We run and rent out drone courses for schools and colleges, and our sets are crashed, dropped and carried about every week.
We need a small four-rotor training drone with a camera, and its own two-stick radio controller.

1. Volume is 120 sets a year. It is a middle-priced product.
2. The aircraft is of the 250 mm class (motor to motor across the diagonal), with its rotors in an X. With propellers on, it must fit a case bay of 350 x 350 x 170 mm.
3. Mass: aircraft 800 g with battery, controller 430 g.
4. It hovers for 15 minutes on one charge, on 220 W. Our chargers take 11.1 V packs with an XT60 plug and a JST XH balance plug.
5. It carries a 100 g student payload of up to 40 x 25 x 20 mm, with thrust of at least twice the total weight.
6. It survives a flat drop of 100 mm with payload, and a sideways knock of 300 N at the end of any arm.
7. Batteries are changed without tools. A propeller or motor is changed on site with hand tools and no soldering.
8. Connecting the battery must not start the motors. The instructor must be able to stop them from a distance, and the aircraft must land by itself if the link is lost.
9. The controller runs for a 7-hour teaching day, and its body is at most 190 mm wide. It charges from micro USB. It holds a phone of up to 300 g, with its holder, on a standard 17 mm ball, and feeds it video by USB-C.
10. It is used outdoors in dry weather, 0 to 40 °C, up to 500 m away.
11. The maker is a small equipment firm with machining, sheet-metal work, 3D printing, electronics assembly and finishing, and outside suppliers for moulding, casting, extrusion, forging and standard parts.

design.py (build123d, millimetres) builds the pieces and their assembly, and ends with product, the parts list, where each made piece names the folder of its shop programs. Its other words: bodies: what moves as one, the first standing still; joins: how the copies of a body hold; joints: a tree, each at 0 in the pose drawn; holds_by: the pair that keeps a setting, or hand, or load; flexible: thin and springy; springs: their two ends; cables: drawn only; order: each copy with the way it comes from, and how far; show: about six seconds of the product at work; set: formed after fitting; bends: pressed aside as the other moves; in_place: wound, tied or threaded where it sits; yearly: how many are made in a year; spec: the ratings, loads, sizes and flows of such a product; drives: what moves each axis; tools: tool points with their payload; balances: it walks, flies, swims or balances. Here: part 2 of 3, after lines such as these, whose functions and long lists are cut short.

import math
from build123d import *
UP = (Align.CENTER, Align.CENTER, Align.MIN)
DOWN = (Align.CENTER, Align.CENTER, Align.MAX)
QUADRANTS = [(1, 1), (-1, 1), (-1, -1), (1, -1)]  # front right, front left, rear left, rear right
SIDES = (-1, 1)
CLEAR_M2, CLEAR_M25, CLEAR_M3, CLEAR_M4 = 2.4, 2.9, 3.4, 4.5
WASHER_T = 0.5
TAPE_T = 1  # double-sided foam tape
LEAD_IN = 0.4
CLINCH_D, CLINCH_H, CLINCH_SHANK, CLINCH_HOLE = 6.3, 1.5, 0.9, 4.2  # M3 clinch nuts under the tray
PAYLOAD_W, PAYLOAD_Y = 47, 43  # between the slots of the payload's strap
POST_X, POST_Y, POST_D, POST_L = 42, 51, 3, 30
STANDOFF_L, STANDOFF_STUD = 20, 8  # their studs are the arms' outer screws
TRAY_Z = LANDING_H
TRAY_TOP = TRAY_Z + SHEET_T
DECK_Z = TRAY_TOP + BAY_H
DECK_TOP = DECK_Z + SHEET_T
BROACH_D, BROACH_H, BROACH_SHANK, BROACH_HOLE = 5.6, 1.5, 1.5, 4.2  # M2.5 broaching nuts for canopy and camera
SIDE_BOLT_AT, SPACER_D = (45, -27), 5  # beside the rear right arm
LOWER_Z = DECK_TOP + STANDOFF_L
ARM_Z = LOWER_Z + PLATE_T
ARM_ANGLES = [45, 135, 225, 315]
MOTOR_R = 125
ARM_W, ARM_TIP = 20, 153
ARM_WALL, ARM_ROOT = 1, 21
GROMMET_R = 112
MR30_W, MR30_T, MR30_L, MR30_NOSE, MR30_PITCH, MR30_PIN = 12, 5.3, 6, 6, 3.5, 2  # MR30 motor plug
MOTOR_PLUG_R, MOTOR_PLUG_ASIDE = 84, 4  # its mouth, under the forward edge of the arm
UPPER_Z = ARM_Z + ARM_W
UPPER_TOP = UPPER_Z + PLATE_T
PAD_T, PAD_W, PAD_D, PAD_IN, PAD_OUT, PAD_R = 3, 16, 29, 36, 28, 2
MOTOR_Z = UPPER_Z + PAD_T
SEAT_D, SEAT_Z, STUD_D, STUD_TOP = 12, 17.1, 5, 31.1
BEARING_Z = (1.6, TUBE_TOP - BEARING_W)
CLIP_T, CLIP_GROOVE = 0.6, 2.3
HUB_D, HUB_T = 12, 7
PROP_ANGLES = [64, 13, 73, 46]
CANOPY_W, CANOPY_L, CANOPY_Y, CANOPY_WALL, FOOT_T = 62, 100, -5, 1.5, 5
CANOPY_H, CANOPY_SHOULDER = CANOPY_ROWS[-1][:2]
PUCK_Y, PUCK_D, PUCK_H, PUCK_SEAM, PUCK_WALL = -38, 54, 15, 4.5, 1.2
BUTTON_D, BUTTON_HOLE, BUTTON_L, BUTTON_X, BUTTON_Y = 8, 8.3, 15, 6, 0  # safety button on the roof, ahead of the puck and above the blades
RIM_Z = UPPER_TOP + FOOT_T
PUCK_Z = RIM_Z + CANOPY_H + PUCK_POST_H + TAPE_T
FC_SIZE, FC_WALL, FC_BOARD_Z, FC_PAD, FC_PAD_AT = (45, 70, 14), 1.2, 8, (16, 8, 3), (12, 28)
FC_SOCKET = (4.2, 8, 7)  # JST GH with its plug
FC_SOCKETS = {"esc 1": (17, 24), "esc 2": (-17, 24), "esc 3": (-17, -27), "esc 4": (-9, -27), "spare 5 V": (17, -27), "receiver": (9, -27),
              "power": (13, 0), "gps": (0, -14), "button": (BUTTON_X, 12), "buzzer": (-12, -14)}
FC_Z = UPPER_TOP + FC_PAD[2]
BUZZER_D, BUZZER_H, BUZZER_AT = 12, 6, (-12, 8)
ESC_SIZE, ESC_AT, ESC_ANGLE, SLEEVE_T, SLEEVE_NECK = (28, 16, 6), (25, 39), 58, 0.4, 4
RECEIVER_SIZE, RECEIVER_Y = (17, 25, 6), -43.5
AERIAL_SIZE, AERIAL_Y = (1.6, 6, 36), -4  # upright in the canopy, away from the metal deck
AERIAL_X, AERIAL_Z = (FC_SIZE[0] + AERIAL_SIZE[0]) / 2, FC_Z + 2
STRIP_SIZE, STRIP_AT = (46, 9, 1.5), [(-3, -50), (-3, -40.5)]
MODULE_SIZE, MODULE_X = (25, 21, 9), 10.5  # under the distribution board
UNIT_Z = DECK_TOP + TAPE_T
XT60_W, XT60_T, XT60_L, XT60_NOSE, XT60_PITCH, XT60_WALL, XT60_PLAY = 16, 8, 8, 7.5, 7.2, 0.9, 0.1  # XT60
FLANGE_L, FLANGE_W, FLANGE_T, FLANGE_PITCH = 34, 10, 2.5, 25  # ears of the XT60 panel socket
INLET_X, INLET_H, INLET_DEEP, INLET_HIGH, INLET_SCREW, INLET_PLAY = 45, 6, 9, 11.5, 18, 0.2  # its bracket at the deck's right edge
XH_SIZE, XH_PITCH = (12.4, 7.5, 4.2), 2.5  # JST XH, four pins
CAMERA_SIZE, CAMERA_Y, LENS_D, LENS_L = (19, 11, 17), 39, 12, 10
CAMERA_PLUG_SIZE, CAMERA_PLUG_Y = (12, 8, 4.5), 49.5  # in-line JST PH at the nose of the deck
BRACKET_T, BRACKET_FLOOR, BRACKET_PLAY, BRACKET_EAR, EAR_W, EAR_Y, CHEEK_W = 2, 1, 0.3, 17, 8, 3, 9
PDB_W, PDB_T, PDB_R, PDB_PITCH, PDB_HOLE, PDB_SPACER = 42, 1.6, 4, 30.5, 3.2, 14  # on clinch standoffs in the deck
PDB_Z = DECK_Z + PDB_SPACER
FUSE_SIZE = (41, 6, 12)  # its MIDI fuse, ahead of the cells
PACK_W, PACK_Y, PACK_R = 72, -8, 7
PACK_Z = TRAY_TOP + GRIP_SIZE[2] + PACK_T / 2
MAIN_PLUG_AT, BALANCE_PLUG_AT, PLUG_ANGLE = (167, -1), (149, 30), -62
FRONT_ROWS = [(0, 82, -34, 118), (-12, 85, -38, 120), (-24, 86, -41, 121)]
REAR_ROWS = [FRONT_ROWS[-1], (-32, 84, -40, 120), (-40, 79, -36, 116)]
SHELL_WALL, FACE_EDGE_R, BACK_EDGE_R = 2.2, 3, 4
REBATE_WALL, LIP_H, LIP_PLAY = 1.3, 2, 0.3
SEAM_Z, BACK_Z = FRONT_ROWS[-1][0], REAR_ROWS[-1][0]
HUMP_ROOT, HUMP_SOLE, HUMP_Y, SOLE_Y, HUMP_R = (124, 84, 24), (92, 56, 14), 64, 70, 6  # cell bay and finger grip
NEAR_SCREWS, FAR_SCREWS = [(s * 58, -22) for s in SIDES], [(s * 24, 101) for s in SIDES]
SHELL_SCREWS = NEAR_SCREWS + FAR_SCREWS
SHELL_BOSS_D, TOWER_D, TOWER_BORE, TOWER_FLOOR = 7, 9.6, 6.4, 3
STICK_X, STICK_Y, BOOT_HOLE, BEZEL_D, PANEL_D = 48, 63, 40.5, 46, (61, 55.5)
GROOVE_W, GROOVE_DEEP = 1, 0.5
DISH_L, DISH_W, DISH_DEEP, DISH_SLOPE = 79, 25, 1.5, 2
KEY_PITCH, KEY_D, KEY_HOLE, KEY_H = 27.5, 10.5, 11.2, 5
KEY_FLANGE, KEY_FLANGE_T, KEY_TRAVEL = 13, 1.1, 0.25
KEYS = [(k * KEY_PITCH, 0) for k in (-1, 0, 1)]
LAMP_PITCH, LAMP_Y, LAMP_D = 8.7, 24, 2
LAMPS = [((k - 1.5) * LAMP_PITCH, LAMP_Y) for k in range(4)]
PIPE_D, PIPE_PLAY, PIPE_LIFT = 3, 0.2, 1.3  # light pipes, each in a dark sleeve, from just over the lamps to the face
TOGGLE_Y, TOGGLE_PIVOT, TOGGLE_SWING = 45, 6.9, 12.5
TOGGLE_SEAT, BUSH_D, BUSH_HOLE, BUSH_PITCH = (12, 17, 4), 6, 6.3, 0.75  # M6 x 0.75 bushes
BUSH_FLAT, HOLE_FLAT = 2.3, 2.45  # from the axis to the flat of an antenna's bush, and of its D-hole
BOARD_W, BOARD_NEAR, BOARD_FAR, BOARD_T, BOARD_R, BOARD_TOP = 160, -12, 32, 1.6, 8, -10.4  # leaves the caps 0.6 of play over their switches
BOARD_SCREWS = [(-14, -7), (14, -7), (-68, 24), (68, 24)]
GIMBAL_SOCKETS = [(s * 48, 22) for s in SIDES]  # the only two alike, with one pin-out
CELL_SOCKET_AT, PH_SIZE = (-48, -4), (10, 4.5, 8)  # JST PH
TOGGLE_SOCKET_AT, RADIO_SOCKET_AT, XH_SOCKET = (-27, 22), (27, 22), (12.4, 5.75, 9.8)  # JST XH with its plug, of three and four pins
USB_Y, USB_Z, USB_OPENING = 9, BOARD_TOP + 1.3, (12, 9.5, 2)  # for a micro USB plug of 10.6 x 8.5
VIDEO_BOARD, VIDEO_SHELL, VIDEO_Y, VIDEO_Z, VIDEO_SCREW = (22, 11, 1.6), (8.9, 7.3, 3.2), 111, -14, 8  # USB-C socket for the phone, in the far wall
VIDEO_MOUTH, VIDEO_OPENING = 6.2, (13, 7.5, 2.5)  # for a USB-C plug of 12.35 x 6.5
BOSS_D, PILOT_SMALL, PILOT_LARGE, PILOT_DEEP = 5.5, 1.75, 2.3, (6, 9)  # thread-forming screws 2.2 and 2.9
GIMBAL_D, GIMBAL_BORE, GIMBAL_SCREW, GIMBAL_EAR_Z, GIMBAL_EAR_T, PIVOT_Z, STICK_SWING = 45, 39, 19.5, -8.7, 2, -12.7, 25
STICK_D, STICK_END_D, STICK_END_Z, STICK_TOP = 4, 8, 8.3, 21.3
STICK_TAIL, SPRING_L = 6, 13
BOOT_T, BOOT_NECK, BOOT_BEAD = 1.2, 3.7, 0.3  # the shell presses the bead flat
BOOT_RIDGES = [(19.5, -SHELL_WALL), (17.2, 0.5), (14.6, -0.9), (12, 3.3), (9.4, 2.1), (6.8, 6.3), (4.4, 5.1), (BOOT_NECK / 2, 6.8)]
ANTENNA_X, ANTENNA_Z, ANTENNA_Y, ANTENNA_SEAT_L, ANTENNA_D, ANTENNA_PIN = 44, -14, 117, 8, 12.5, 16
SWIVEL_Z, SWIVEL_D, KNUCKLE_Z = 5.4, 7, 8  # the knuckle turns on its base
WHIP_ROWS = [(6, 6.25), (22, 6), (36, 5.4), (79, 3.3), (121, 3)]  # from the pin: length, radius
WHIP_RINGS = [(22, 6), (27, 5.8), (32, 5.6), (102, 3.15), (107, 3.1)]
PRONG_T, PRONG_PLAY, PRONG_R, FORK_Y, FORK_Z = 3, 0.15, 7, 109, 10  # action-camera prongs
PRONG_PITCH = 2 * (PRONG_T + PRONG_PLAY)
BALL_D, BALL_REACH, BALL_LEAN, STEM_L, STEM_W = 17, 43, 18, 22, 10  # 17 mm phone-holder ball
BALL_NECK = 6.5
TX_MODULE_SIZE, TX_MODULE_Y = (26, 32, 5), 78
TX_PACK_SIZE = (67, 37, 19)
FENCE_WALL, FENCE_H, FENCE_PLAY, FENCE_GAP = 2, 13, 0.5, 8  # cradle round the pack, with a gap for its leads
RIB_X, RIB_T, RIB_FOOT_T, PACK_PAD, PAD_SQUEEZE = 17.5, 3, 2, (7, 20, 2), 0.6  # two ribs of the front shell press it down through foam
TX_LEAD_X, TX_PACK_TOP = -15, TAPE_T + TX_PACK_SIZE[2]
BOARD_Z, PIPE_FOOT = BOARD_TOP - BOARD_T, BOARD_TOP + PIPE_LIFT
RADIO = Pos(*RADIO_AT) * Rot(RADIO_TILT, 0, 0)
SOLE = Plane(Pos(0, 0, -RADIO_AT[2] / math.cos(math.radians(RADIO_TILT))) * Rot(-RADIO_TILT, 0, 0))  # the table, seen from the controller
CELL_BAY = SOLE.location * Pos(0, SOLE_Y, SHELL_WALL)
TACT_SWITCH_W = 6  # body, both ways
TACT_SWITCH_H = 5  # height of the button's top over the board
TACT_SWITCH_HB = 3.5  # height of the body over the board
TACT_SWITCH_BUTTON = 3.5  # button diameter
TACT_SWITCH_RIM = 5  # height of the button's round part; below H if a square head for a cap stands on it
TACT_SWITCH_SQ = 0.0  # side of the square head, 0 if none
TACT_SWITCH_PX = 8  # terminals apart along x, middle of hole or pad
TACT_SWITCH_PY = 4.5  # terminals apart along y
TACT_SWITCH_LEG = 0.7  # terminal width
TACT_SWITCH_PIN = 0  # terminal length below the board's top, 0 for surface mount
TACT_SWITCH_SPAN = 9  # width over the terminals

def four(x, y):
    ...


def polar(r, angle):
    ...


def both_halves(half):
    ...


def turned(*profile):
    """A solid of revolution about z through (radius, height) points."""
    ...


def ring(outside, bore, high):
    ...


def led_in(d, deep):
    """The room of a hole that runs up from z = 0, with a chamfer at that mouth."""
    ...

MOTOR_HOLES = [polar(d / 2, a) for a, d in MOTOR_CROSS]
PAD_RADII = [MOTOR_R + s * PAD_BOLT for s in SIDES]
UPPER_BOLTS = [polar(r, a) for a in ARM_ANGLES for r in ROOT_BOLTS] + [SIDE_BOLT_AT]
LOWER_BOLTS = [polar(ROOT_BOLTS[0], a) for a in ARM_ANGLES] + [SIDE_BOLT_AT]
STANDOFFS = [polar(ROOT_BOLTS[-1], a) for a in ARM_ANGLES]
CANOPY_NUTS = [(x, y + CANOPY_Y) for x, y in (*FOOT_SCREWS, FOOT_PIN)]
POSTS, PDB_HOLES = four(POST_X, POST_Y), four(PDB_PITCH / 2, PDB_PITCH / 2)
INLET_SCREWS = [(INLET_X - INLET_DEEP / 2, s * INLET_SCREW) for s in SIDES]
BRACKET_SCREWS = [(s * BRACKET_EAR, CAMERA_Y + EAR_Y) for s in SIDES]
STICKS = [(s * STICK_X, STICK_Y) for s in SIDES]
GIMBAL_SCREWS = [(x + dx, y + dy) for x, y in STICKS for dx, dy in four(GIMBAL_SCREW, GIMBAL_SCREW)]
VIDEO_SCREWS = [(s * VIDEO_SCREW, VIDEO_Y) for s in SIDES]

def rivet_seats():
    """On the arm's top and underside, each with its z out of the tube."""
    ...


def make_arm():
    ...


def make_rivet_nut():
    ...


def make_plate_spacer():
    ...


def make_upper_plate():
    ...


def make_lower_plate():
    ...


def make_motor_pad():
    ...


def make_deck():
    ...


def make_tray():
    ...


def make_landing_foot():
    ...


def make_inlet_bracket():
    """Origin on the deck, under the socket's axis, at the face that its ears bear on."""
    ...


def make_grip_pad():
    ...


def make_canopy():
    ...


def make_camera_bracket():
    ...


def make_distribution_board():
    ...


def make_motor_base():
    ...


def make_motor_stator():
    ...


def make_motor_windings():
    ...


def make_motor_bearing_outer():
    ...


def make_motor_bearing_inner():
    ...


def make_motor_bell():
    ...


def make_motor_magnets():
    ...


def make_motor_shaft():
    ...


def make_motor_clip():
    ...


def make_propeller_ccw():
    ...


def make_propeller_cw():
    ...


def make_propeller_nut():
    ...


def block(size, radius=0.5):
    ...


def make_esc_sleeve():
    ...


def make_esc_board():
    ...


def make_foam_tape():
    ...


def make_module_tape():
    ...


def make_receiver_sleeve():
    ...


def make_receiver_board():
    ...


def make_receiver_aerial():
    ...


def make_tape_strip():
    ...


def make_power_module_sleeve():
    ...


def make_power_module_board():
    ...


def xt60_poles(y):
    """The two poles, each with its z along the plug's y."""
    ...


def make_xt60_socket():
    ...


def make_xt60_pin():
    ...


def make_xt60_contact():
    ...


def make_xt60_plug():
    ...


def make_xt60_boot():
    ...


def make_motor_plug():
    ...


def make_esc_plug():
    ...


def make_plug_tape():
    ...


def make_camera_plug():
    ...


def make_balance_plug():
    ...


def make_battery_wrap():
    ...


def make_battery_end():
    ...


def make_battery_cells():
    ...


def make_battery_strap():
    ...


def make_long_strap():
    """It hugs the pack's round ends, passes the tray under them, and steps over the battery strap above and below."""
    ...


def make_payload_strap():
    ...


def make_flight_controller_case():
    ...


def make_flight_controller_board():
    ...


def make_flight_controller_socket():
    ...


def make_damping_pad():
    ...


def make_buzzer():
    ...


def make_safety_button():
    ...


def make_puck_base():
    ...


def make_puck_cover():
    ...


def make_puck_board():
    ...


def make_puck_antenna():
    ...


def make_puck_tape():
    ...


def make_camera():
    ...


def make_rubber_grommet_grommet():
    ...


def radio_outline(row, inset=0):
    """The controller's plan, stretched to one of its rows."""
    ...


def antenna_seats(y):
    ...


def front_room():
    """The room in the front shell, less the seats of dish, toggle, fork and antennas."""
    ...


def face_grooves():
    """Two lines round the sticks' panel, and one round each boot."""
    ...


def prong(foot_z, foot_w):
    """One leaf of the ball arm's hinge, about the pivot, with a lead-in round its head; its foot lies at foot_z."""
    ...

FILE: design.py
def antenna_hole():
    """The room of a D-hole, which keeps an antenna's bush from turning."""
    with BuildPart() as hole:
        add(led_in(BUSH_HOLE, ANTENNA_SEAT_L))
        with Locations((HOLE_FLAT, 0, LEAD_IN)):
            Box(BUSH_HOLE, BUSH_HOLE, ANTENNA_SEAT_L, align=(Align.MIN, Align.CENTER, Align.MIN), mode=Mode.SUBTRACT)
    return hole.part


def pack_rib():
    """A rib from the face down to the controller's pack, with a foot that lies flat on its foam pad."""
    sole = CELL_BAY * Pos(0, 0, TX_PACK_TOP + PACK_PAD[2] - PAD_SQUEEZE)
    near, far = [(sole * Pos(0, s * PACK_PAD[1] / 2, RIB_FOOT_T / 2)).position for s in SIDES]
    with BuildPart() as rib:
        with BuildSketch(Plane.YZ):
            Polygon((near.Y, near.Z), (far.Y, far.Z), (far.Y, -DISH_DEEP), (near.Y, -DISH_DEEP), align=None)
        extrude(amount=RIB_T / 2, both=True)
        with Locations(sole):
            Box(*PACK_PAD[:2], RIB_FOOT_T, align=UP)
    return rib.part


def make_front_shell():
    bosses = [(SHELL_SCREWS, SHELL_BOSS_D, SEAM_Z, PILOT_LARGE, PILOT_DEEP[1]), (BOARD_SCREWS, BOSS_D, BOARD_TOP, PILOT_SMALL, PILOT_DEEP[0]),
              (GIMBAL_SCREWS, BOSS_D, GIMBAL_EAR_Z, PILOT_SMALL, PILOT_DEEP[0]), (VIDEO_SCREWS, BOSS_D, VIDEO_Z, PILOT_SMALL, PILOT_DEEP[0]),
              (LAMPS, BOSS_D, PIPE_FOOT + 0.5, PIPE_D + 2 * PIPE_PLAY, -SHELL_WALL - PIPE_FOOT - 0.5)]
    openings = [(STICKS, BOOT_HOLE, SHELL_WALL), (KEYS, KEY_HOLE, SHELL_WALL + DISH_DEEP), ([(0, TOGGLE_Y)], BUSH_HOLE, TOGGLE_SEAT[2])]
    room, grooves, fork_leaf, d_hole, rib = front_room(), face_grooves(), prong(-FORK_Z - 1, 2 * PRONG_R - 1), antenna_hole(), pack_rib()
    with BuildPart() as shell:
        loft([radio_outline(row) for row in FRONT_ROWS])
        fillet(shell.edges().group_by(Axis.Z)[-1], FACE_EDGE_R)
        with Locations(*antenna_seats(ANTENNA_Y)):
            Cylinder(ANTENNA_D / 2, ANTENNA_SEAT_L - 1, align=DOWN)
        add(room, mode=Mode.SUBTRACT)
        extrude(radio_outline(FRONT_ROWS[-1], REBATE_WALL), amount=LIP_H + LIP_PLAY, dir=(0, 0, 1), mode=Mode.SUBTRACT)
        for places, d, end, pilot, deep in bosses:
            with Locations(*[(x, y, end) for x, y in places]):
                Cylinder(d / 2, -end - DISH_DEEP - GROOVE_DEEP, align=UP)
                add(led_in(pilot, deep), mode=Mode.SUBTRACT)
        with GridLocations(2 * RIB_X, 0, 2, 1):
            add(rib)
        add(grooves, mode=Mode.SUBTRACT)
        with BuildSketch():  # the dish round the buttons
            SlotOverall(DISH_L, DISH_W)
        with BuildSketch(Plane.XY.offset(-DISH_DEEP)):
            SlotOverall(DISH_L - 2 * DISH_SLOPE, DISH_W - 2 * DISH_SLOPE)
        loft(mode=Mode.SUBTRACT)
        for places, d, deep in openings:
            with Locations(*[(x, y, -deep) for x, y in places]):
                add(led_in(d, deep), mode=Mode.SUBTRACT)
        with Locations(*LAMPS):
            Hole((LAMP_D + PIPE_PLAY) / 2, SHELL_WALL)
        with Locations(*[seat * Rot(180, 0, 0) for seat in antenna_seats(ANTENNA_Y)]):
            add(d_hole, mode=Mode.SUBTRACT)
        with BuildSketch(Plane.XZ.offset(-VIDEO_Y - VIDEO_BOARD[1] / 2)):
            with Locations((0, VIDEO_Z + VIDEO_SHELL[2] / 2)):
                RectangleRounded(*VIDEO_OPENING)
        extrude(amount=-4 * SHELL_WALL, mode=Mode.SUBTRACT)
        with BuildSketch(Plane.YZ.offset(-BOARD_W / 2)):
            with Locations((USB_Y, USB_Z)):
                RectangleRounded(*USB_OPENING)
        extrude(amount=-4 * SHELL_WALL, mode=Mode.SUBTRACT)
        with Locations(*[(k * PRONG_PITCH, FORK_Y, FORK_Z) for k in (-1, 0, 1)]):
            add(fork_leaf)
    return shell.part


def hump(inset):
    with BuildPart() as body:
        with BuildSketch(Plane.XY.offset(BACK_Z + 1 + inset)):
            with Locations((0, HUMP_Y)):
                RectangleRounded(HUMP_ROOT[0] - 3 * inset, HUMP_ROOT[1] - 3 * inset, HUMP_ROOT[2] - inset)
        with BuildSketch(SOLE.offset(inset)):
            with Locations((0, SOLE_Y)):
                RectangleRounded(HUMP_SOLE[0] - inset, HUMP_SOLE[1] - inset, HUMP_SOLE[2] - inset / 2)
        loft()
        fillet(body.faces().sort_by(Axis.Z)[0].edges(), HUMP_R - inset)
    return body.part


def pack_fence():
    inside = [v + 2 * FENCE_PLAY for v in TX_PACK_SIZE[:2]]
    with BuildPart() as fence:
        with BuildSketch(Plane.XY.offset(-1)):
            RectangleRounded(*[v + 2 * FENCE_WALL for v in inside], FENCE_WALL + FENCE_PLAY)
            RectangleRounded(*inside, FENCE_PLAY, mode=Mode.SUBTRACT)
        extrude(amount=FENCE_H + 1)
        chamfer(fence.faces().sort_by(Axis.Z)[-1].inner_wires()[0].edges(), 2 * LEAD_IN)
        with Locations((TX_LEAD_X, -inside[1] / 2, FENCE_H)):
            Box(FENCE_GAP, 3 * FENCE_WALL, FENCE_H, mode=Mode.SUBTRACT)
    return fence.part


def make_rear_shell():
    rows = [(SEAM_Z + 0.5, *REAR_ROWS[0][1:]), REAR_ROWS[1], (BACK_Z + SHELL_WALL, *REAR_ROWS[2][1:])]
    seam, reach, fence = REAR_ROWS[0][1:], 2 * BOARD_W, pack_fence()
    with BuildPart() as room:
        loft([radio_outline(row, SHELL_WALL) for row in rows])
        with Locations(SOLE.offset(SHELL_WALL)):
            Box(reach, reach, -BACK_Z, align=DOWN, mode=Mode.SUBTRACT)  # keeps the wall full where the near edge is cut flat
        add(hump(SHELL_WALL))
        with Locations(*SHELL_SCREWS):
            Cylinder(TOWER_D / 2, reach, mode=Mode.SUBTRACT)
    with BuildPart() as lip:  # enters the front shell's rebate
        extrude(radio_outline((SEAM_Z - 1, *seam), REBATE_WALL + LIP_PLAY), amount=LIP_H + 1, dir=(0, 0, 1))
        extrude(radio_outline((SEAM_Z - 2, *seam), SHELL_WALL + 0.5), amount=2 * LIP_H + 1, dir=(0, 0, 1), mode=Mode.SUBTRACT)
        chamfer(lip.faces().sort_by(Axis.Z)[-1].outer_wire().edges(), LEAD_IN)
    with BuildPart() as shell:
        loft([radio_outline(row) for row in REAR_ROWS])
        fillet(shell.edges().group_by(Axis.Z)[0], BACK_EDGE_R)
        with Locations(SOLE):
            Box(reach, reach, -BACK_Z, align=DOWN, mode=Mode.SUBTRACT)  # the near edge lies flat on the table
        add(hump(0))
        add(room.part, mode=Mode.SUBTRACT)
        add(lip.part)
        with Locations(CELL_BAY):
            add(fence)
        with Locations(*[(x, y, SEAM_Z - TOWER_FLOOR) for x, y in SHELL_SCREWS]):
            Hole(CLEAR_M3 / 2)
            Cylinder(TOWER_BORE / 2, reach, align=DOWN, mode=Mode.SUBTRACT)
        with BuildSketch(Plane.XY.offset(BACK_Z)):  # the far screws' wells open through the hump's slope, up to the back
            with Locations(*FAR_SCREWS):
                Rectangle(TOWER_BORE, TOWER_BORE, align=(Align.CENTER, Align.MIN))
        extrude(amount=-reach, mode=Mode.SUBTRACT)
    return shell.part


def make_button_cap():
    with BuildPart() as cap:
        Cylinder(KEY_FLANGE / 2, KEY_FLANGE_T, align=UP)
        Cylinder(KEY_D / 2, KEY_H, align=UP)
        chamfer(cap.edges().group_by(Axis.Z)[-1], LEAD_IN)
    return cap.part


def make_ball_arm():
    leaf, wide, crotch = prong(STEM_L, STEM_W), PRONG_PITCH + PRONG_T, PRONG_R + 2
    crotch_half = PRONG_R + (STEM_W / 2 - PRONG_R) * crotch / STEM_L
    with BuildPart() as arm:
        with GridLocations(PRONG_PITCH, 0, 2, 1):
            add(leaf)
        with BuildSketch(Plane.YZ):
            Polygon(*both_halves([(crotch_half, crotch), (STEM_W / 2, STEM_L)]), align=None)
        extrude(amount=wide / 2, both=True)
        with Locations((0, 0, STEM_L)):
            Cone(wide / 2 - 0.05, BALL_NECK / 2, BALL_REACH - STEM_L - BALL_D / 2 + 2, align=UP)
        with Locations((0, 0, BALL_REACH)):
            Sphere(BALL_D / 2)
    return arm.part


def make_main_board():
    with BuildPart() as board:
        with BuildSketch():
            with Locations((0, (BOARD_NEAR + BOARD_FAR) / 2)):
                RectangleRounded(BOARD_W, BOARD_FAR - BOARD_NEAR, BOARD_R)
        extrude(amount=BOARD_T)
        with Locations(*BOARD_SCREWS):
            Hole(CLEAR_M2 / 2)
    return board.part


def make_board_socket():
    return block(PH_SIZE, 0.4)


def make_cell_socket():
    return block((PH_SIZE[0] - 2, *PH_SIZE[1:]), 0.4)


def make_toggle_socket():
    return block((XH_SOCKET[0] - XH_PITCH, *XH_SOCKET[1:]), 0.4)


def make_radio_socket():
    return block(XH_SOCKET, 0.4)


def make_light_pipe():
    return turned((0, PIPE_FOOT), (PIPE_D / 2, PIPE_FOOT), (PIPE_D / 2, -SHELL_WALL), (LAMP_D / 2, -SHELL_WALL), (LAMP_D / 2, -LEAD_IN), (0, -0.1))


def make_video_socket():
    with BuildPart() as socket:
        with Locations((0, 0, -VIDEO_BOARD[2])):
            add(block(VIDEO_BOARD, 1))
            Box(*PH_SIZE[:2], PH_SIZE[2] / 2, align=DOWN)  # keyed socket for the radio module's lead
        with BuildSketch(Plane.XZ.offset(-VIDEO_MOUTH)):
            with Locations((0, VIDEO_SHELL[2] / 2 - 0.1)):
                RectangleRounded(VIDEO_SHELL[0], VIDEO_SHELL[2], 1.3)
        extrude(amount=VIDEO_SHELL[1])
        with BuildSketch(Plane.XZ.offset(-VIDEO_MOUTH)):  # the USB-C mouth round its tongue
            with Locations((0, VIDEO_SHELL[2] / 2 - 0.1)):
                RectangleRounded(8.34, 2.56, 1)
                Rectangle(6.7, 0.7, mode=Mode.SUBTRACT)
        extrude(amount=VIDEO_MOUTH, mode=Mode.SUBTRACT)
        with GridLocations(2 * VIDEO_SCREW, 0, 2, 1):
            Hole(CLEAR_M2 / 2)
    return socket.part


def make_tact_switch_body():
    side, pin = TACT_SWITCH_W / 2, TACT_SWITCH_PX / 2
    leg = [(side - 0.3, 1), (side - 0.3, 1.3), (side + 0.7, 1.3), (side + 0.7, 0.3), (TACT_SWITCH_SPAN / 2, 0.3), (TACT_SWITCH_SPAN / 2, 0), (side + 0.4, 0), (side + 0.4, 1)]
    if TACT_SWITCH_PIN:  # kinked, so that it holds in the board until it is soldered
        leg = [(side - 0.3, 1), (side - 0.3, 1.3), (pin + 0.15, 1.3), (pin + 0.15, 0), (TACT_SWITCH_SPAN / 2, -1), (pin + 0.15, -2), (pin + 0.1, -TACT_SWITCH_PIN),
               (pin - 0.1, -TACT_SWITCH_PIN), (pin - 0.15, -2), (TACT_SWITCH_SPAN / 2 - 0.3, -1), (pin - 0.15, 0), (pin - 0.15, 1)]
    with BuildPart() as body:
        with Locations((0, 0, (TACT_SWITCH_HB - 0.4) / 2)):
            Box(TACT_SWITCH_W, TACT_SWITCH_W, TACT_SWITCH_HB - 0.4)
        with Locations((0, 0, TACT_SWITCH_HB - 0.2)):
            Box(TACT_SWITCH_W - 0.3, TACT_SWITCH_W - 0.3, 0.4)  # the steel cover
        with Locations(*[(s * 0.38 * TACT_SWITCH_W, t * 0.38 * TACT_SWITCH_W, TACT_SWITCH_HB + 0.1) for s in (-1, 1) for t in (-1, 1)]):
            Cylinder(0.07 * TACT_SWITCH_W, 0.2)  # the pegs that rivet it on
        with Locations((0, 0, TACT_SWITCH_HB)):
            Cylinder(TACT_SWITCH_BUTTON / 2 + 0.1, 2.6, mode=Mode.SUBTRACT)
        for y in (-TACT_SWITCH_PY / 2, TACT_SWITCH_PY / 2):
            with BuildSketch(Plane.XZ.offset(y)):
                with BuildLine():
                    Polyline(*leg, close=True)
                make_face()
                mirror(about=Plane.YZ)
            extrude(amount=TACT_SWITCH_LEG / 2, both=True)
    return body.part


def make_tact_switch_button():
    with BuildPart() as button:
        with Locations((0, 0, TACT_SWITCH_HB - 0.8)):
            Cylinder(TACT_SWITCH_BUTTON / 2, TACT_SWITCH_RIM - TACT_SWITCH_HB + 0.8, align=(Align.CENTER, Align.CENTER, Align.MIN))
        chamfer(button.faces().sort_by(Axis.Z)[-1].edges(), 0.15)
        if TACT_SWITCH_SQ:
            with Locations((0, 0, (TACT_SWITCH_RIM + TACT_SWITCH_H) / 2)):
                Box(TACT_SWITCH_SQ, TACT_SWITCH_SQ, TACT_SWITCH_H - TACT_SWITCH_RIM)  # a cap presses onto it
    return button.part


def make_gimbal_frame():
    top, floor = -SHELL_WALL - BOOT_T - PIVOT_Z, -STICK_TAIL - SPRING_L
    with BuildPart() as frame:
        with Locations((0, 0, top)):
            Cylinder(GIMBAL_D / 2, top + 7, align=DOWN)
        with BuildSketch(Plane.XY.offset(GIMBAL_EAR_Z - PIVOT_Z)):
            RectangleRounded(2 * GIMBAL_SCREW + 6, 2 * GIMBAL_SCREW + 6, 3)
            with Locations(*four(GIMBAL_SCREW, GIMBAL_SCREW)):
                Circle(CLEAR_M2 / 2, mode=Mode.SUBTRACT)
        extrude(amount=-GIMBAL_EAR_T)
        Hole(GIMBAL_BORE / 2)
        with BuildSketch(Plane.YZ):  # bridge for the centring spring
            Polygon(*both_halves([(8, floor - 2), (21.5, floor + 6), (21.5, -6)]), align=None)
            Polygon(*both_halves([(7.4, floor), (19.5, floor + 7), (19.5, -5)]), align=None, mode=Mode.SUBTRACT)
        extrude(amount=4, both=True)
        Cylinder(2.05, GIMBAL_D + 2, rotation=(0, 90, 0), mode=Mode.SUBTRACT)
        with Locations((GIMBAL_D / 2 + 2, 0)):
            Box(5, 12, 12, mode=Mode.SUBTRACT)  # flat for the angle sensor
    return frame.part


def make_gimbal_cradle():
    with BuildPart() as cradle:
        Box(31, 18, 8)
        fillet(cradle.edges().filter_by(Axis.Z), 3)
        Cylinder(3.5, GIMBAL_BORE - 0.8, rotation=(0, 90, 0))
        Cylinder(2, GIMBAL_D - 1.2, rotation=(0, 90, 0))
        Box(22, 13, 8, mode=Mode.SUBTRACT)
        Cylinder(1.55, 18, rotation=(90, 0, 0), mode=Mode.SUBTRACT)
    return cradle.part


def make_gimbal_sensor():
    with BuildPart() as sensor:
        Cylinder(4.5, 4, align=UP)
        with Locations((0, -4.5, 0)):
            Box(6, 3, 4, align=UP)
    return sensor.part


def make_gimbal_stick():
    with BuildPart() as stick:
        Cylinder(4, 12.8, rotation=(90, 0, 0))
        Cylinder(1.5, 17.8, rotation=(90, 0, 0))
        with Locations((0, 0, -STICK_TAIL)):
            Cylinder(STICK_D / 2, STICK_TAIL - PIVOT_Z + STICK_TOP - 1, align=UP)
    return stick.part


def make_gimbal_stick_end():
    high = STICK_TOP - STICK_END_Z
    with BuildPart() as end:
        add(turned((STICK_D / 2, 0), (3, 0), (3.3, 5), (STICK_END_D / 2, 6), (3.3, 7.5), (STICK_END_D / 2, 9), (STICK_END_D / 2, high), (3, high), (STICK_D / 2, high - 1.5)))
        with Locations((0, 0, high)):
            with PolarLocations(STICK_END_D / 2, 8):
                Box(4, 1.4, 1.4, rotation=(45, 0, 0), mode=Mode.SUBTRACT)  # crown for the thumb
    return end.part


def make_gimbal_spring():
    return ring(4, 3, SPRING_L)


def make_stick_boot():
    rim, under = GIMBAL_D / 2, [(r, z - BOOT_T) for r, z in BOOT_RIDGES]
    with BuildPart() as boot:
        with BuildSketch(Plane.XZ):
            with BuildLine():
                Spline(*BOOT_RIDGES, tangents=[(-1, 0)] * len(BOOT_RIDGES))
                Line(BOOT_RIDGES[-1], under[-1])
                Spline(*under, tangents=[(-1, 0)] * len(under))
                Polyline(under[0], (rim, under[0][1]), (rim, BOOT_BEAD - SHELL_WALL), (rim - BOOT_T, BOOT_BEAD - SHELL_WALL), (rim - BOOT_T - BOOT_BEAD, -SHELL_WALL), BOOT_RIDGES[0])
            make_face()
        revolve(axis=Axis.Z)
    return boot.part


def make_toggle_body():
    with BuildPart() as body:
        Box(7.9, 13.2, 9.7, align=DOWN)
        Cylinder(BUSH_D / 2, 9, align=UP)
        chamfer(body.edges().group_by(Axis.Z)[-1], LEAD_IN)
        with Locations((0, 0, 4.5)):
            Cylinder(2.2, 9, align=UP, mode=Mode.SUBTRACT)
        with Locations((0, 0, -9.7)):
            with GridLocations(0, 4.7, 1, 3):
                Box(2, 0.8, 4.2, align=DOWN)  # terminals
    return body.part


def make_toggle_lever():
    with BuildPart() as lever:
        Sphere(2.16)
        Cone(1, 1.5, 9, align=UP)
        with Locations((0, 0, 9)):
            Sphere(1.55)
    return lever.part


def make_toggle_nut():
    return turned((BUSH_D / 2, 0), (5, 0), (5, 1.4), (4.2, 2.2), (BUSH_D / 2, 2.2))


def make_antenna_base():
    with BuildPart() as base:
        add(turned((0, -ANTENNA_SEAT_L - 4), (BUSH_D / 2, -ANTENNA_SEAT_L - 4), (BUSH_D / 2, 0), (ANTENNA_D / 2, 0), (ANTENNA_D / 2, SWIVEL_Z - LEAD_IN), (5.4, SWIVEL_Z),
                   (SWIVEL_D / 2, SWIVEL_Z), (SWIVEL_D / 2, KNUCKLE_Z - 1), (0, KNUCKLE_Z - 1)))
        with Locations((BUSH_FLAT, 0, 0)):
            Box(BUSH_D, BUSH_D, 2 * ANTENNA_SEAT_L, align=(Align.MIN, Align.CENTER, Align.MAX), mode=Mode.SUBTRACT)
    return base.part


def make_antenna_knuckle():
    bore = SWIVEL_D / 2 + 0.03
    with BuildPart() as knuckle:
        add(turned((bore, SWIVEL_Z), (5.4, SWIVEL_Z), (5.4, 6), (6, 6.4), (6, KNUCKLE_Z), (0, KNUCKLE_Z), (0, KNUCKLE_Z - 0.9), (bore, KNUCKLE_Z - 0.9)))
        with BuildSketch(Plane.YZ):
            with Locations((0, ANTENNA_PIN)):
                Circle(5)
                Rectangle(10, ANTENNA_PIN - KNUCKLE_Z, align=(Align.CENTER, Align.MAX))
        extrude(amount=3, both=True)
        with Locations(Location((0, 0, ANTENNA_PIN), (0, 90, 0))):
            Cylinder(1, ANTENNA_D - 0.4)
    return knuckle.part


def make_antenna_whip():
    (_, root), (tip_at, tip) = WHIP_ROWS[0], WHIP_ROWS[-1]
    with BuildPart() as whip:
        add(turned((0, -root), (root, -root), *[(r, z) for z, r in WHIP_ROWS], (0, tip_at)))
        with Locations((0, 0, tip_at)):
            Sphere(tip)
        with BuildSketch(Plane.YZ):  # the fork's ends are round about the pin
            Rectangle(3 * root, 2 * root, align=(Align.CENTER, Align.MAX))
            Circle(root + 0.3, mode=Mode.SUBTRACT)
        extrude(amount=2 * root, both=True, mode=Mode.SUBTRACT)
        with Locations((0, 0, 5.5)):
            Box(6, 3 * root, 3 * root, align=DOWN, mode=Mode.SUBTRACT)
        Cylinder(1.03, 3 * root, rotation=(0, 90, 0), mode=Mode.SUBTRACT)
        for z, r in WHIP_RINGS:
            with Locations((0, 0, z)):
                Torus(r + 0.1, 0.4, mode=Mode.SUBTRACT)
    return whip.part


def make_antenna_nut():
    return hexagon(8, BUSH_D, 2)


def make_radio_module():
    with BuildPart() as module:
        add(block((*TX_MODULE_SIZE[:2], 1.6), 1))
        Box(TX_MODULE_SIZE[0] - 4, TX_MODULE_SIZE[1] - 4, TX_MODULE_SIZE[2], align=UP)  # screening can
    return module.part


def make_controller_pack():
    with BuildPart() as pack:
        with BuildSketch(Plane.YZ):
            with Locations((0, TX_PACK_SIZE[2] / 2)):
                SlotOverall(*TX_PACK_SIZE[1:])
        extrude(amount=TX_PACK_SIZE[0] / 2, both=True)
        fillet(pack.faces().filter_by(Axis.X).edges(), 1.5)
    return pack.part


def make_pack_pad():
    return block(PACK_PAD)


# Standard fasteners

def screw(d, length, head, socket):
    """head: its (radius, height) outline; socket: across flats."""
    top = head[-1][1]
    with BuildPart() as part:
        add(turned((0, -length), (0.38 * d, -length), (d / 2, 0.12 * d - length), (d / 2, min(head[0][1], 0)), *[p for p in head if p != (d / 2, head[0][1])], (0, top)))
        with BuildSketch(Plane.XY.offset(top)):
            RegularPolygon(socket / 2, 6, major_radius=False)
        extrude(amount=-0.4 * d, mode=Mode.SUBTRACT)
    return part.part


def cap_screw(d, length):
    head, socket = {2: (3.8, 1.5), 2.5: (4.5, 2), 3: (5.5, 2.5)}[d]
    return screw(d, length, [(head / 2, 0), (head / 2, 0.9 * d), (head / 2 - 0.08 * d, d)], socket)


def button_screw(d, length):
    r, high = 0.95 * d, 0.55 * d
    return screw(d, length, [(r, 0), (r, 0.15 * high), (0.9 * r, 0.42 * high), (0.7 * r, 0.76 * high), (0.45 * r, high)], {3: 2, 4: 2.5}[d])


def pan_screw(d, length, head, high):
    return screw(d, length, [(head / 2, 0), (head / 2, 0.5 * high), (0.44 * head, 0.8 * high), (0.3 * head, high)], 0.55 * d)


def hexagon(across, bore, high):
    with BuildPart() as part:
        with BuildSketch():
            RegularPolygon(across / 2, 6, major_radius=False)
            Circle(bore / 2, mode=Mode.SUBTRACT)
        extrude(amount=high)
    return part.part


def press_nut(d, outside, high, hole, shank):
    return turned((d / 2, -shank), (hole / 2, -shank), (hole / 2, 0), (outside / 2, 0), (outside / 2, high), (d / 2, high))


def make_clinch_nut():
    return press_nut(POST_D, CLINCH_D, CLINCH_H, CLINCH_HOLE, CLINCH_SHANK)


def make_broaching_nut():
    return press_nut(2.5, BROACH_D, BROACH_H, BROACH_HOLE + 0.04, BROACH_SHANK)  # its knurl is 4.7 across and cuts into the laminate


def make_frame_bolt():
    return screw(3, 8, [(3.45, 0), (3.45, 0.5), (2.6, 0.6), (2.1, 1.25), (1.35, 1.65)], 2)  # ISO 7380-2


def make_board_bolt():
    return button_screw(3, 6)


def make_standoff_screw():
    return screw(3, 8, [(3, 0), (3, 0.6), (2.8, 0.8)], 1.5)  # its low head keeps clear of the pack


def make_clamp_screw():
    return button_screw(4, 20)


def make_pad_bolt():
    return cap_screw(3, 10)


def make_canopy_screw():
    return cap_screw(2.5, 8)


def make_camera_screw():
    return cap_screw(2, 6)


def make_tray_post():
    return button_screw(POST_D, POST_L)


def make_shell_screw():
    return pan_screw(2.9, 9.5, 5.5, 2.4)


def make_small_screw():
    return pan_screw(2.2, 6.5, 4.2, 1.8)


def make_pad_washer():
    return ring(7, 3, WASHER_T)  # captive behind the screw's rolled thread


def make_post_nut():
    with BuildPart() as nut:
        add(hexagon(5.5, POST_D, 3))
        add(turned((POST_D / 2, 0), (3.8, 0), (3.8, 0.5), (2.6, 1.1), (2.6, 3.2), (2.2, 4.5), (POST_D / 2, 4.5)))
    return nut.part


def make_clamp_nut():
    return hexagon(7, 4, 3.2)


def make_safety_button_nut():
    return hexagon(10, BUTTON_D, 2)


def make_standoff():
    with BuildPart() as standoff:
        add(hexagon(5.5, 3, STANDOFF_L))
        with Locations((0, 0, STANDOFF_L / 2)):
            Cylinder(3 / 2, STANDOFF_L / 2 + STANDOFF_STUD, align=UP)
        chamfer(standoff.edges().group_by(Axis.Z)[-1], LEAD_IN)
    return standoff.part


def make_board_spacer():
    return ring(CLINCH_HOLE, 3, PDB_SPACER)


def make_motor_screw():
    return screw(3, 6, [(1.5, -1.86), (3.36, 0)], 2)

# Places

FLIP = Rot(180, 0, 0)
ARMS = [Rot(0, 0, a) for a in ARM_ANGLES]
MOTORS = [arm * Pos(MOTOR_R, 0, MOTOR_Z) for arm in ARMS]
ROTORS = [Pos(*polar(MOTOR_R, a), MOTOR_Z) * Rot(0, 0, turn) for a, turn in zip(ARM_ANGLES, PROP_ANGLES)]
PAD_BOLTS = [polar(r, a) for a in ARM_ANGLES for r in PAD_RADII]
MOTOR_PLUG_Z = ARM_Z - TAPE_T - MR30_T / 2
MOTOR_PLUGS = [arm * Pos(MOTOR_PLUG_R, sx * MOTOR_PLUG_ASIDE, MOTOR_PLUG_Z) for arm, (sx, _) in zip(ARMS, QUADRANTS)]
ESCS = [Pos(sx * ESC_AT[0], sy * ESC_AT[1], UNIT_Z) * Rot(0, 0, sx * sy * ESC_ANGLE) for sx, sy in QUADRANTS]
RECEIVER = Pos(0, RECEIVER_Y, UNIT_Z) * Rot(0, 0, 90)
MODULE = Pos(MODULE_X, 0, UNIT_Z)
PDB = Pos(0, 0, PDB_Z) * Rot(0, 0, -90)
INLET = Pos(INLET_X + FLANGE_T, 0, DECK_TOP + INLET_H) * Rot(0, 0, -90)
MAIN_PLUG = Pos(*MAIN_PLUG_AT, XT60_W / 2) * Rot(0, 0, PLUG_ANGLE + 180) * Rot(0, 90, 0)
BALANCE_PLUG = Pos(*BALANCE_PLUG_AT, 0) * Rot(0, 0, PLUG_ANGLE)
PACK = Pos(0, PACK_Y, PACK_Z)
CAMERA = Pos(0, CAMERA_Y, ARM_Z + BRACKET_FLOOR + CAMERA_SIZE[2] / 2)
PUCK = Pos(0, PUCK_Y, PUCK_Z)
SAFETY_BUTTON = Pos(BUTTON_X, BUTTON_Y, RIM_Z + CANOPY_H)
GIMBALS = [RADIO * Pos(x, y, PIVOT_Z) * Rot(0, 0, 90 + 90 * s) for s, (x, y) in zip(SIDES, STICKS)]
ANTENNAS = [RADIO * seat for seat in antenna_seats(ANTENNA_Y)]
TOGGLE = RADIO * Pos(0, TOGGLE_Y, -TOGGLE_SEAT[2])
FORK = RADIO * Pos(0, FORK_Y, FORK_Z)
TX_PACK = RADIO * CELL_BAY
FORK_HALF = PRONG_PITCH + PRONG_T / 2


def at(points, z, turn=Rot(0, 0, 0), on=Pos(0, 0, 0)):
    return [on * Pos(x, y, z) * turn for x, y in points]


def copies(piece, places):
    return [place * piece for place in places]


if __name__ == "__main__":
    tape, plug_tape, small_screw, large_screw, canopy_screw = make_foam_tape(), make_plug_tape(), make_small_screw(), make_shell_screw(), make_canopy_screw()
    base, stator, windings, outer, inner = make_motor_base(), make_motor_stator(), make_motor_windings(), make_motor_bearing_outer(), make_motor_bearing_inner()
    bell, magnets, shaft, clip = make_motor_bell(), make_motor_magnets(), make_motor_shaft(), make_motor_clip()
    propeller_nut, sensor = make_propeller_nut(), make_gimbal_sensor()
    assembly = Compound(children=[
        Pos(0, 0, LOWER_Z) * make_lower_plate(),  # Lower plate-1
        Pos(0, 0, UPPER_Z) * make_upper_plate(),  # Upper plate-1
        *copies(make_arm(), [arm * Pos(0, 0, ARM_Z + ARM_W / 2) for arm in ARMS]),  # Arm
        *copies(make_rubber_grommet_grommet(), [arm * Pos(GROMMET_R, 0, ARM_Z + ARM_WALL) for arm in ARMS]),  # Grommet
        *copies(make_rivet_nut(), [arm * Pos(0, 0, ARM_Z + ARM_W / 2) * seat for arm in ARMS for seat in rivet_seats()]),  # Rivet nut
        Pos(*SIDE_BOLT_AT, ARM_Z) * make_plate_spacer(),  # Plate spacer-1
        *copies(make_frame_bolt(), at(LOWER_BOLTS, LOWER_Z, FLIP) + at(UPPER_BOLTS, UPPER_TOP)),  # Frame bolt
        *copies(make_motor_pad(), [motor * Pos(0, 0, -PAD_T) for motor in MOTORS]),  # Motor pad
        *copies(make_pad_bolt(), at(PAD_BOLTS, MOTOR_Z + WASHER_T)),  # Pad bolt
        *copies(make_pad_washer(), at(PAD_BOLTS, MOTOR_Z)),  # Pad washer
        *copies(make_motor_screw(), [place for motor in MOTORS for place in at(MOTOR_HOLES, -PAD_T, FLIP, motor)]),  # Motor screw
        *copies(base, MOTORS[0::2]),  # Motor base
        *copies(stator, MOTORS[0::2]),  # Motor stator
        *copies(windings, MOTORS[0::2]),  # Motor windings
        *copies(outer, [motor * Pos(0, 0, z) for motor in MOTORS[0::2] for z in BEARING_Z]),  # Motor bearing outer
        *copies(inner, [rotor * Pos(0, 0, z) for rotor in ROTORS[0::2] for z in BEARING_Z]),  # Motor bearing inner
        *copies(bell, ROTORS[0::2]),  # Motor bell
        *copies(magnets, ROTORS[0::2]),  # Motor magnets
        *copies(shaft, ROTORS[0::2]),  # Motor shaft
        *copies(clip, [rotor * Pos(0, 0, BEARING_Z[0] - CLIP_T) for rotor in ROTORS[0::2]]),  # Motor clip
        *copies(base, MOTORS[1::2]),  # CW motor base
        *copies(stator, MOTORS[1::2]),  # CW motor stator
        *copies(windings, MOTORS[1::2]),  # CW motor windings
        *copies(outer, [motor * Pos(0, 0, z) for motor in MOTORS[1::2] for z in BEARING_Z]),  # CW motor bearing outer
        *copies(inner, [rotor * Pos(0, 0, z) for rotor in ROTORS[1::2] for z in BEARING_Z]),  # CW motor bearing inner
        *copies(bell, ROTORS[1::2]),  # CW motor bell
        *copies(magnets, ROTORS[1::2]),  # CW motor magnets
        *copies(shaft, ROTORS[1::2]),  # CW motor shaft
        *copies(clip, [rotor * Pos(0, 0, BEARING_Z[0] - CLIP_T) for rotor in ROTORS[1::2]]),  # CW motor clip
        *copies(make_motor_plug(), MOTOR_PLUGS),  # Motor plug
        *copies(make_esc_plug(), MOTOR_PLUGS),  # Speed controller plug
        *copies(plug_tape, [*[plug * Pos((MR30_NOSE + MR30_L) / 2, 0, MR30_T / 2) for plug in MOTOR_PLUGS], Pos(0, CAMERA_PLUG_Y, DECK_TOP)]),  # Plug tape
        *copies(make_propeller_ccw(), [rotor * Pos(0, 0, SEAT_Z) for rotor in ROTORS[0::2]]),  # Propeller CCW
        *copies(make_propeller_cw(), [rotor * Pos(0, 0, SEAT_Z) for rotor in ROTORS[1::2]]),  # Propeller CW
        *copies(propeller_nut, [rotor * Pos(0, 0, SEAT_Z + HUB_T) for rotor in ROTORS[0::2]]),  # Silver nut
        *copies(propeller_nut, [rotor * Pos(0, 0, SEAT_Z + HUB_T) for rotor in ROTORS[1::2]]),  # Black nut
        PDB * make_distribution_board(),  # Distribution board-1
        *copies(make_board_spacer(), at(PDB_HOLES, DECK_Z)),  # Board spacer
        *copies(make_board_bolt(), at(PDB_HOLES, PDB_Z + PDB_T)),  # Board bolt
        Pos(0, CAMERA_Y, ARM_Z) * make_camera_bracket(),  # Camera bracket-1
        *copies(canopy_screw, at(BRACKET_SCREWS, ARM_Z + BRACKET_T)),  # Bracket screw
        Pos(0, CAMERA_PLUG_Y, UNIT_Z) * make_camera_plug(),  # Camera plug-1
        CAMERA * make_camera(),  # Camera-1
        *copies(make_camera_screw(), [CAMERA * Rot(0, s * 90, 0) * Pos(0, 0, CAMERA_SIZE[0] / 2 + BRACKET_PLAY + BRACKET_T) for s in SIDES]),  # Camera screw
        *copies(make_standoff(), at(STANDOFFS, DECK_TOP)),  # Standoff
        *copies(make_standoff_screw(), at(STANDOFFS, DECK_Z, FLIP)),  # Standoff screw
        Pos(0, 0, DECK_Z) * make_deck(),  # Deck-1
        Pos(0, 0, TRAY_Z) * make_tray(),  # Tray-1
        *copies(make_clinch_nut(), at(POSTS, TRAY_Z, FLIP)),  # Clinch nut
        *copies(make_tray_post(), at(POSTS, DECK_TOP)),  # Tray post
        *copies(make_post_nut(), at(POSTS, DECK_Z, FLIP)),  # Post nut
        *copies(make_landing_foot(), at(STANDOFFS, 0)),  # Landing foot
        *copies(tape, [*[esc * Pos(0, 0, -TAPE_T) for esc in ESCS], Pos(0, RECEIVER_Y, DECK_TOP)]),  # Foam tape
        MODULE * Pos(0, 0, -TAPE_T) * make_module_tape(),  # Module tape-1
        *copies(make_esc_sleeve(), ESCS),  # Speed controller sleeve
        *copies(make_esc_board(), ESCS),  # Speed controller board
        RECEIVER * make_receiver_sleeve(),  # Receiver sleeve-1
        RECEIVER * make_receiver_board(),  # Receiver board-1
        *copies(make_tape_strip(), at(STRIP_AT, UNIT_Z + RECEIVER_SIZE[2])),  # Tape strip
        MODULE * make_power_module_sleeve(),  # Power module sleeve-1
        MODULE * make_power_module_board(),  # Power module board-1
        Pos(INLET_X, 0, DECK_TOP) * make_inlet_bracket(),  # Inlet bracket-1
        INLET * make_xt60_socket(),  # Power module socket-1
        *copies(make_xt60_pin(), [INLET * pole for pole in xt60_poles(-XT60_L - XT60_NOSE)]),  # Power module pin
        *copies(large_screw, [*at(INLET_SCREWS, DECK_Z, FLIP), *[INLET * Pos(s * FLANGE_PITCH / 2, 0) * Rot(-90, 0, 0) for s in SIDES]]),  # Inlet screw
        MAIN_PLUG * make_xt60_plug(),  # Main plug-1
        *copies(make_xt60_contact(), [MAIN_PLUG * pole for pole in xt60_poles(-XT60_NOSE)]),  # Main plug contact
        MAIN_PLUG * Pos(0, XT60_L, 0) * make_xt60_boot(),  # Main plug boot-1
        BALANCE_PLUG * make_balance_plug(),  # Balance plug-1
        Pos(0, PACK_Y, TRAY_TOP) * make_grip_pad(),  # Grip pad-1
        PACK * make_battery_wrap(),  # Battery wrap-1
        *copies(make_battery_end(), [PACK, PACK * Rot(0, 0, 180)]),  # Battery end
        PACK * Pos(0, -FUSE_SIZE[1] / 2, 0) * make_battery_cells(),  # Battery cells-1
        Pos(0, PACK_Y, TRAY_Z) * make_battery_strap(),  # Battery strap-1
        Pos(0, PACK_Y, TRAY_Z) * Rot(0, 0, 90) * make_long_strap(),  # Long strap-1
        Pos(0, PAYLOAD_Y, TRAY_Z) * make_payload_strap(),  # Payload strap-1
        *copies(make_damping_pad(), at(four(*FC_PAD_AT), UPPER_TOP)),  # Damping pad
        Pos(0, 0, FC_Z) * make_flight_controller_case(),  # Flight controller case-1
        Pos(0, 0, FC_Z + FC_BOARD_Z) * make_flight_controller_board(),  # Flight controller board-1
        *copies(make_flight_controller_socket(), at(FC_SOCKETS.values(), FC_Z + FC_BOARD_Z + 1.6)),  # Flight controller socket
        *copies(make_receiver_aerial(), at([(s * AERIAL_X, AERIAL_Y) for s in SIDES], AERIAL_Z)),  # Receiver aerial
        Pos(*BUZZER_AT, FC_Z + FC_SIZE[2]) * make_buzzer(),  # Buzzer-1
        Pos(0, CANOPY_Y, RIM_Z) * make_canopy(),  # Canopy-1
        *copies(make_broaching_nut(), at(CANOPY_NUTS, UPPER_Z, FLIP) + at(BRACKET_SCREWS, LOWER_Z, FLIP)),  # Broaching nut
        *copies(canopy_screw, at(CANOPY_NUTS[:-1], RIM_Z) + at(CANOPY_NUTS[-1:], UPPER_Z - BROACH_H, FLIP)),  # Canopy screw
        SAFETY_BUTTON * make_safety_button(),  # Safety button-1
        SAFETY_BUTTON * Pos(0, 0, -CANOPY_WALL) * FLIP * make_safety_button_nut(),  # Safety button nut-1
        PUCK * Pos(0, 0, -TAPE_T) * make_puck_tape(),  # Puck tape-1
        PUCK * make_puck_base(),  # Puck base-1
        PUCK * make_puck_cover(),  # Puck cover-1
        PUCK * Pos(0, 0, PUCK_WALL) * make_puck_board(),  # Puck board-1
        PUCK * Pos(0, 0, PUCK_WALL + 3.7) * make_puck_antenna(),  # Puck antenna-1
        RADIO * make_front_shell(),  # Front shell-1
        RADIO * make_rear_shell(),  # Rear shell-1
        *copies(large_screw, at(SHELL_SCREWS, SEAM_Z - TOWER_FLOOR, FLIP, RADIO)),  # Shell screw
        *copies(make_stick_boot(), at(STICKS, 0, on=RADIO)),  # Stick boot
        *copies(make_gimbal_frame(), GIMBALS),  # Gimbal frame
        *copies(make_gimbal_cradle(), GIMBALS),  # Gimbal cradle
        *copies(make_gimbal_stick(), GIMBALS),  # Gimbal stick
        *copies(make_gimbal_stick_end(), [gimbal * Pos(0, 0, STICK_END_Z - PIVOT_Z) for gimbal in GIMBALS]),  # Gimbal stick end
        *copies(make_gimbal_spring(), [gimbal * Pos(0, 0, -STICK_TAIL - SPRING_L) for gimbal in GIMBALS]),  # Gimbal spring
        *copies(sensor, [gimbal * Pos(GIMBAL_D / 2 - 0.5, 0, 0) * Rot(90, 90, 0) for gimbal in GIMBALS]),  # Gimbal frame sensor
        *copies(sensor, [gimbal * Pos(0, -9, 0) * Rot(90, 0, 0) for gimbal in GIMBALS]),  # Gimbal cradle sensor
        *copies(small_screw, at(GIMBAL_SCREWS, GIMBAL_EAR_Z - GIMBAL_EAR_T, FLIP, RADIO)),  # Gimbal screw
        TOGGLE * make_toggle_body(),  # Toggle body-1
        TOGGLE * Pos(0, 0, TOGGLE_PIVOT) * make_toggle_lever(),  # Toggle lever-1
        TOGGLE * Pos(0, 0, TOGGLE_SEAT[2]) * make_toggle_nut(),  # Toggle nut-1
        *copies(make_button_cap(), at(KEYS, BOARD_TOP + TACT_SWITCH_H, on=RADIO)),  # Button cap
        RADIO * Pos(0, 0, BOARD_Z) * make_main_board(),  # Main board-1
        *copies(make_tact_switch_body(), at(KEYS, BOARD_TOP, on=RADIO)),  # Key switch
        *copies(make_tact_switch_button(), at(KEYS, BOARD_TOP, on=RADIO)),  # Key plunger
        *copies(make_board_socket(), at(GIMBAL_SOCKETS, BOARD_Z, FLIP, RADIO)),  # Board socket
        RADIO * Pos(*TOGGLE_SOCKET_AT, BOARD_Z) * FLIP * make_toggle_socket(),  # Toggle socket-1
        RADIO * Pos(*RADIO_SOCKET_AT, BOARD_Z) * FLIP * make_radio_socket(),  # Radio socket-1
        RADIO * Pos(*CELL_SOCKET_AT, BOARD_Z) * FLIP * make_cell_socket(),  # Cell socket-1
        *copies(small_screw, at(BOARD_SCREWS, BOARD_Z, FLIP, RADIO) + at(VIDEO_SCREWS, VIDEO_Z - VIDEO_BOARD[2], FLIP, RADIO)),  # Board screw
        *copies(make_light_pipe(), at(LAMPS, 0, on=RADIO)),  # Light pipe
        RADIO * Pos(0, VIDEO_Y, VIDEO_Z) * make_video_socket(),  # Video socket-1
        *copies(tape, [RADIO * Pos(0, TX_MODULE_Y, -SHELL_WALL - TAPE_T), *[TX_PACK * Pos(s * TX_PACK_SIZE[0] / 4, 0, 0) for s in SIDES]]),  # Controller tape
        RADIO * Pos(0, TX_MODULE_Y, -SHELL_WALL - TAPE_T) * FLIP * make_radio_module(),  # Radio module-1
        TX_PACK * Pos(0, 0, TAPE_T) * make_controller_pack(),  # Controller pack-1
        *copies(make_pack_pad(), at([(s * RIB_X, 0) for s in SIDES], TX_PACK_TOP, on=TX_PACK)),  # Pack pad
        *copies(make_antenna_base(), ANTENNAS),  # Antenna base
        *copies(make_antenna_knuckle(), ANTENNAS),  # Antenna knuckle
        *copies(make_antenna_whip(), [antenna * Pos(0, 0, ANTENNA_PIN) for antenna in ANTENNAS]),  # Antenna whip
        *copies(make_antenna_nut(), [antenna * Pos(0, 0, -ANTENNA_SEAT_L) * FLIP for antenna in ANTENNAS]),  # Antenna nut
        FORK * Rot(-BALL_LEAN, 0, 0) * make_ball_arm(),  # Ball arm-1
        FORK * Rot(0, -90, 0) * Pos(0, 0, FORK_HALF) * make_clamp_screw(),  # Clamp screw-1
        FORK * Rot(0, 90, 0) * Pos(0, 0, FORK_HALF) * make_clamp_nut(),  # Clamp nut-1
    ])


# Cables

BEND = 3.3  # bend radius in cable diameters
SOCKET_TOP = FC_Z + FC_BOARD_Z + 1.6 + FC_SOCKET[2]
OVER_FC, BESIDE_FC, UNDER_RIM, UNDER_FRAME = SOCKET_TOP + 7, FC_SIZE[0] / 2 + 3.5, UPPER_TOP + 3.4, LOWER_Z - 4
LOOP_Z = OVER_FC + 8  # the leads of puck and button lie in loops, so that they are plugged in with the canopy held above the frame
ESC_END, RECEIVER_SIDE, UNIT_MID = ESC_SIZE[0] / 2, RECEIVER_Y + RECEIVER_SIZE[0] / 2, UNIT_Z + ESC_SIZE[2] / 2
MODULE_MID, MODULE_IN, MODULE_OUT = UNIT_Z + MODULE_SIZE[2] / 2, MODULE_X + MODULE_SIZE[0] / 2, MODULE_X - MODULE_SIZE[0] / 2
AWG_12, AWG_16, AWG_20 = 4.2, 2.8, 1.8  # over their silicone
UNDER_BOARD, TX_MODULE_Z = BOARD_Z - PH_SIZE[2] - 7, -SHELL_WALL - TAPE_T - 0.8
PAIR, TRIO = ("red", "black"), ("red", "black", "yellow")


def lead(d, colour, *corners, on=Pos(0, 0, 0)):
    """A cable of straight runs between corners, each of which is rounded."""
    points = [(on * Pos(Vector(c))).position for c in corners]
    through = [(points[0], (points[1] - points[0]).normalized())]
    for before, corner, after in zip(points, points[1:], points[2:]):
        come, go = (corner - before).normalized(), (after - corner).normalized()
        reach = max(BEND * d * math.tan(math.radians(come.get_angle(go)) / 2), 1)
        if (corner - come * reach - through[-1][0]).dot(come) > 0.5:
            through.append((corner - come * reach, come))
        through.append((corner + go * reach, go))
    through.append((points[-1], (points[-1] - points[-2]).normalized()))
    return {"d": d, "finish": f"{colour} rubber", "through": [["frame", list(p), list(way)] for p, way in through]}


def cores(d, colours, side, *corners, on=Pos(0, 0, 0)):
    """Leads that run side by side along the same corners."""
    shifts = [Vector(side).normalized() * (k - (len(colours) - 1) / 2) * (d + 0.2) for k in range(len(colours))]
    return [lead(d, colour, *[Vector(c) + shift for c in corners], on=on) for colour, shift in zip(colours, shifts)]


def mirrored(corners, sx, sy):
    return [(sx * x, sy * y, z) for x, y, z in corners]


def along_arm(r, across, z):
    """A point on the front right arm; across counts toward the x axis."""
    return (r + across) / math.sqrt(2), (r - across) / math.sqrt(2), z


def seen_from(place, x, y, z):
    return tuple((place * Pos(x, y, z)).position)


def at_esc(along, across, z=ESC_SIZE[2] / 2):
    """A point by the front right speed controller."""
    return seen_from(ESCS[0], along, -across, z)


def from_fc(socket, shift=0, rise=0):
    """The first two corners of a lead that rises from a socket of the flight controller."""
    x, y = FC_SOCKETS[socket]
    return (x, y + shift, SOCKET_TOP), (x, y + shift, OVER_FC + rise)


def from_board(place, socket=PH_SIZE):
    return (*place, BOARD_Z - socket[2]), (*place, UNDER_BOARD)


def phase_leads(k, sx, sy):
    """From the windings down under the bell's rim, along the pad, round the tip into the arm and through the grommet to the motor's plug; from its mate to the speed controller."""
    row, pin, low, mid, loop = 1.9 * k, MR30_PITCH * k - sy * MOTOR_PLUG_ASIDE, MOTOR_Z + 1.6, ARM_Z + ARM_W / 2, ARM_TIP + 4
    beside, outer, inner = 6 + row, MOTOR_PLUG_R + MR30_NOSE + MR30_L, MOTOR_PLUG_R - MR30_L
    return [lead(AWG_20, "black", *mirrored(corners, sx, sy)) for corners in (
        [along_arm(MOTOR_R + 10, row, low + 1.6), along_arm(MOTOR_R + 12.5, row + 1.5, low), along_arm(MOTOR_R + 19, beside, low),
         along_arm(loop, beside, low), along_arm(loop, beside, mid), along_arm(MOTOR_R + 6, row, mid), along_arm(GROMMET_R, row, mid), along_arm(GROMMET_R, row, ARM_Z - 10),
         along_arm(outer + 3, pin, MOTOR_PLUG_Z), along_arm(outer, pin, MOTOR_PLUG_Z)],
        [along_arm(inner, pin, MOTOR_PLUG_Z), along_arm(inner - 5, pin, MOTOR_PLUG_Z), at_esc(ESC_END + 6, 4 * k, 4.2), at_esc(ESC_END, 4 * k, 4.2)])]


def supply_lead(colour, pad, across, bow, sx, sy):
    return lead(AWG_16, colour, *mirrored([(pad[1], pad[0], PDB_Z), at_esc(-ESC_END - 5, across + bow), at_esc(-ESC_END, across)], sx, sy))


def to_esc(sx, sy, shift):
    """The last corners of a signal lead, which drops between a speed controller's supply leads."""
    return mirrored([at_esc(-ESC_END - 4.2, shift, UNDER_FRAME - UNIT_Z), at_esc(-ESC_END - 4.2, shift, 4.2), at_esc(-ESC_END, shift, 4.2)], sx, sy)
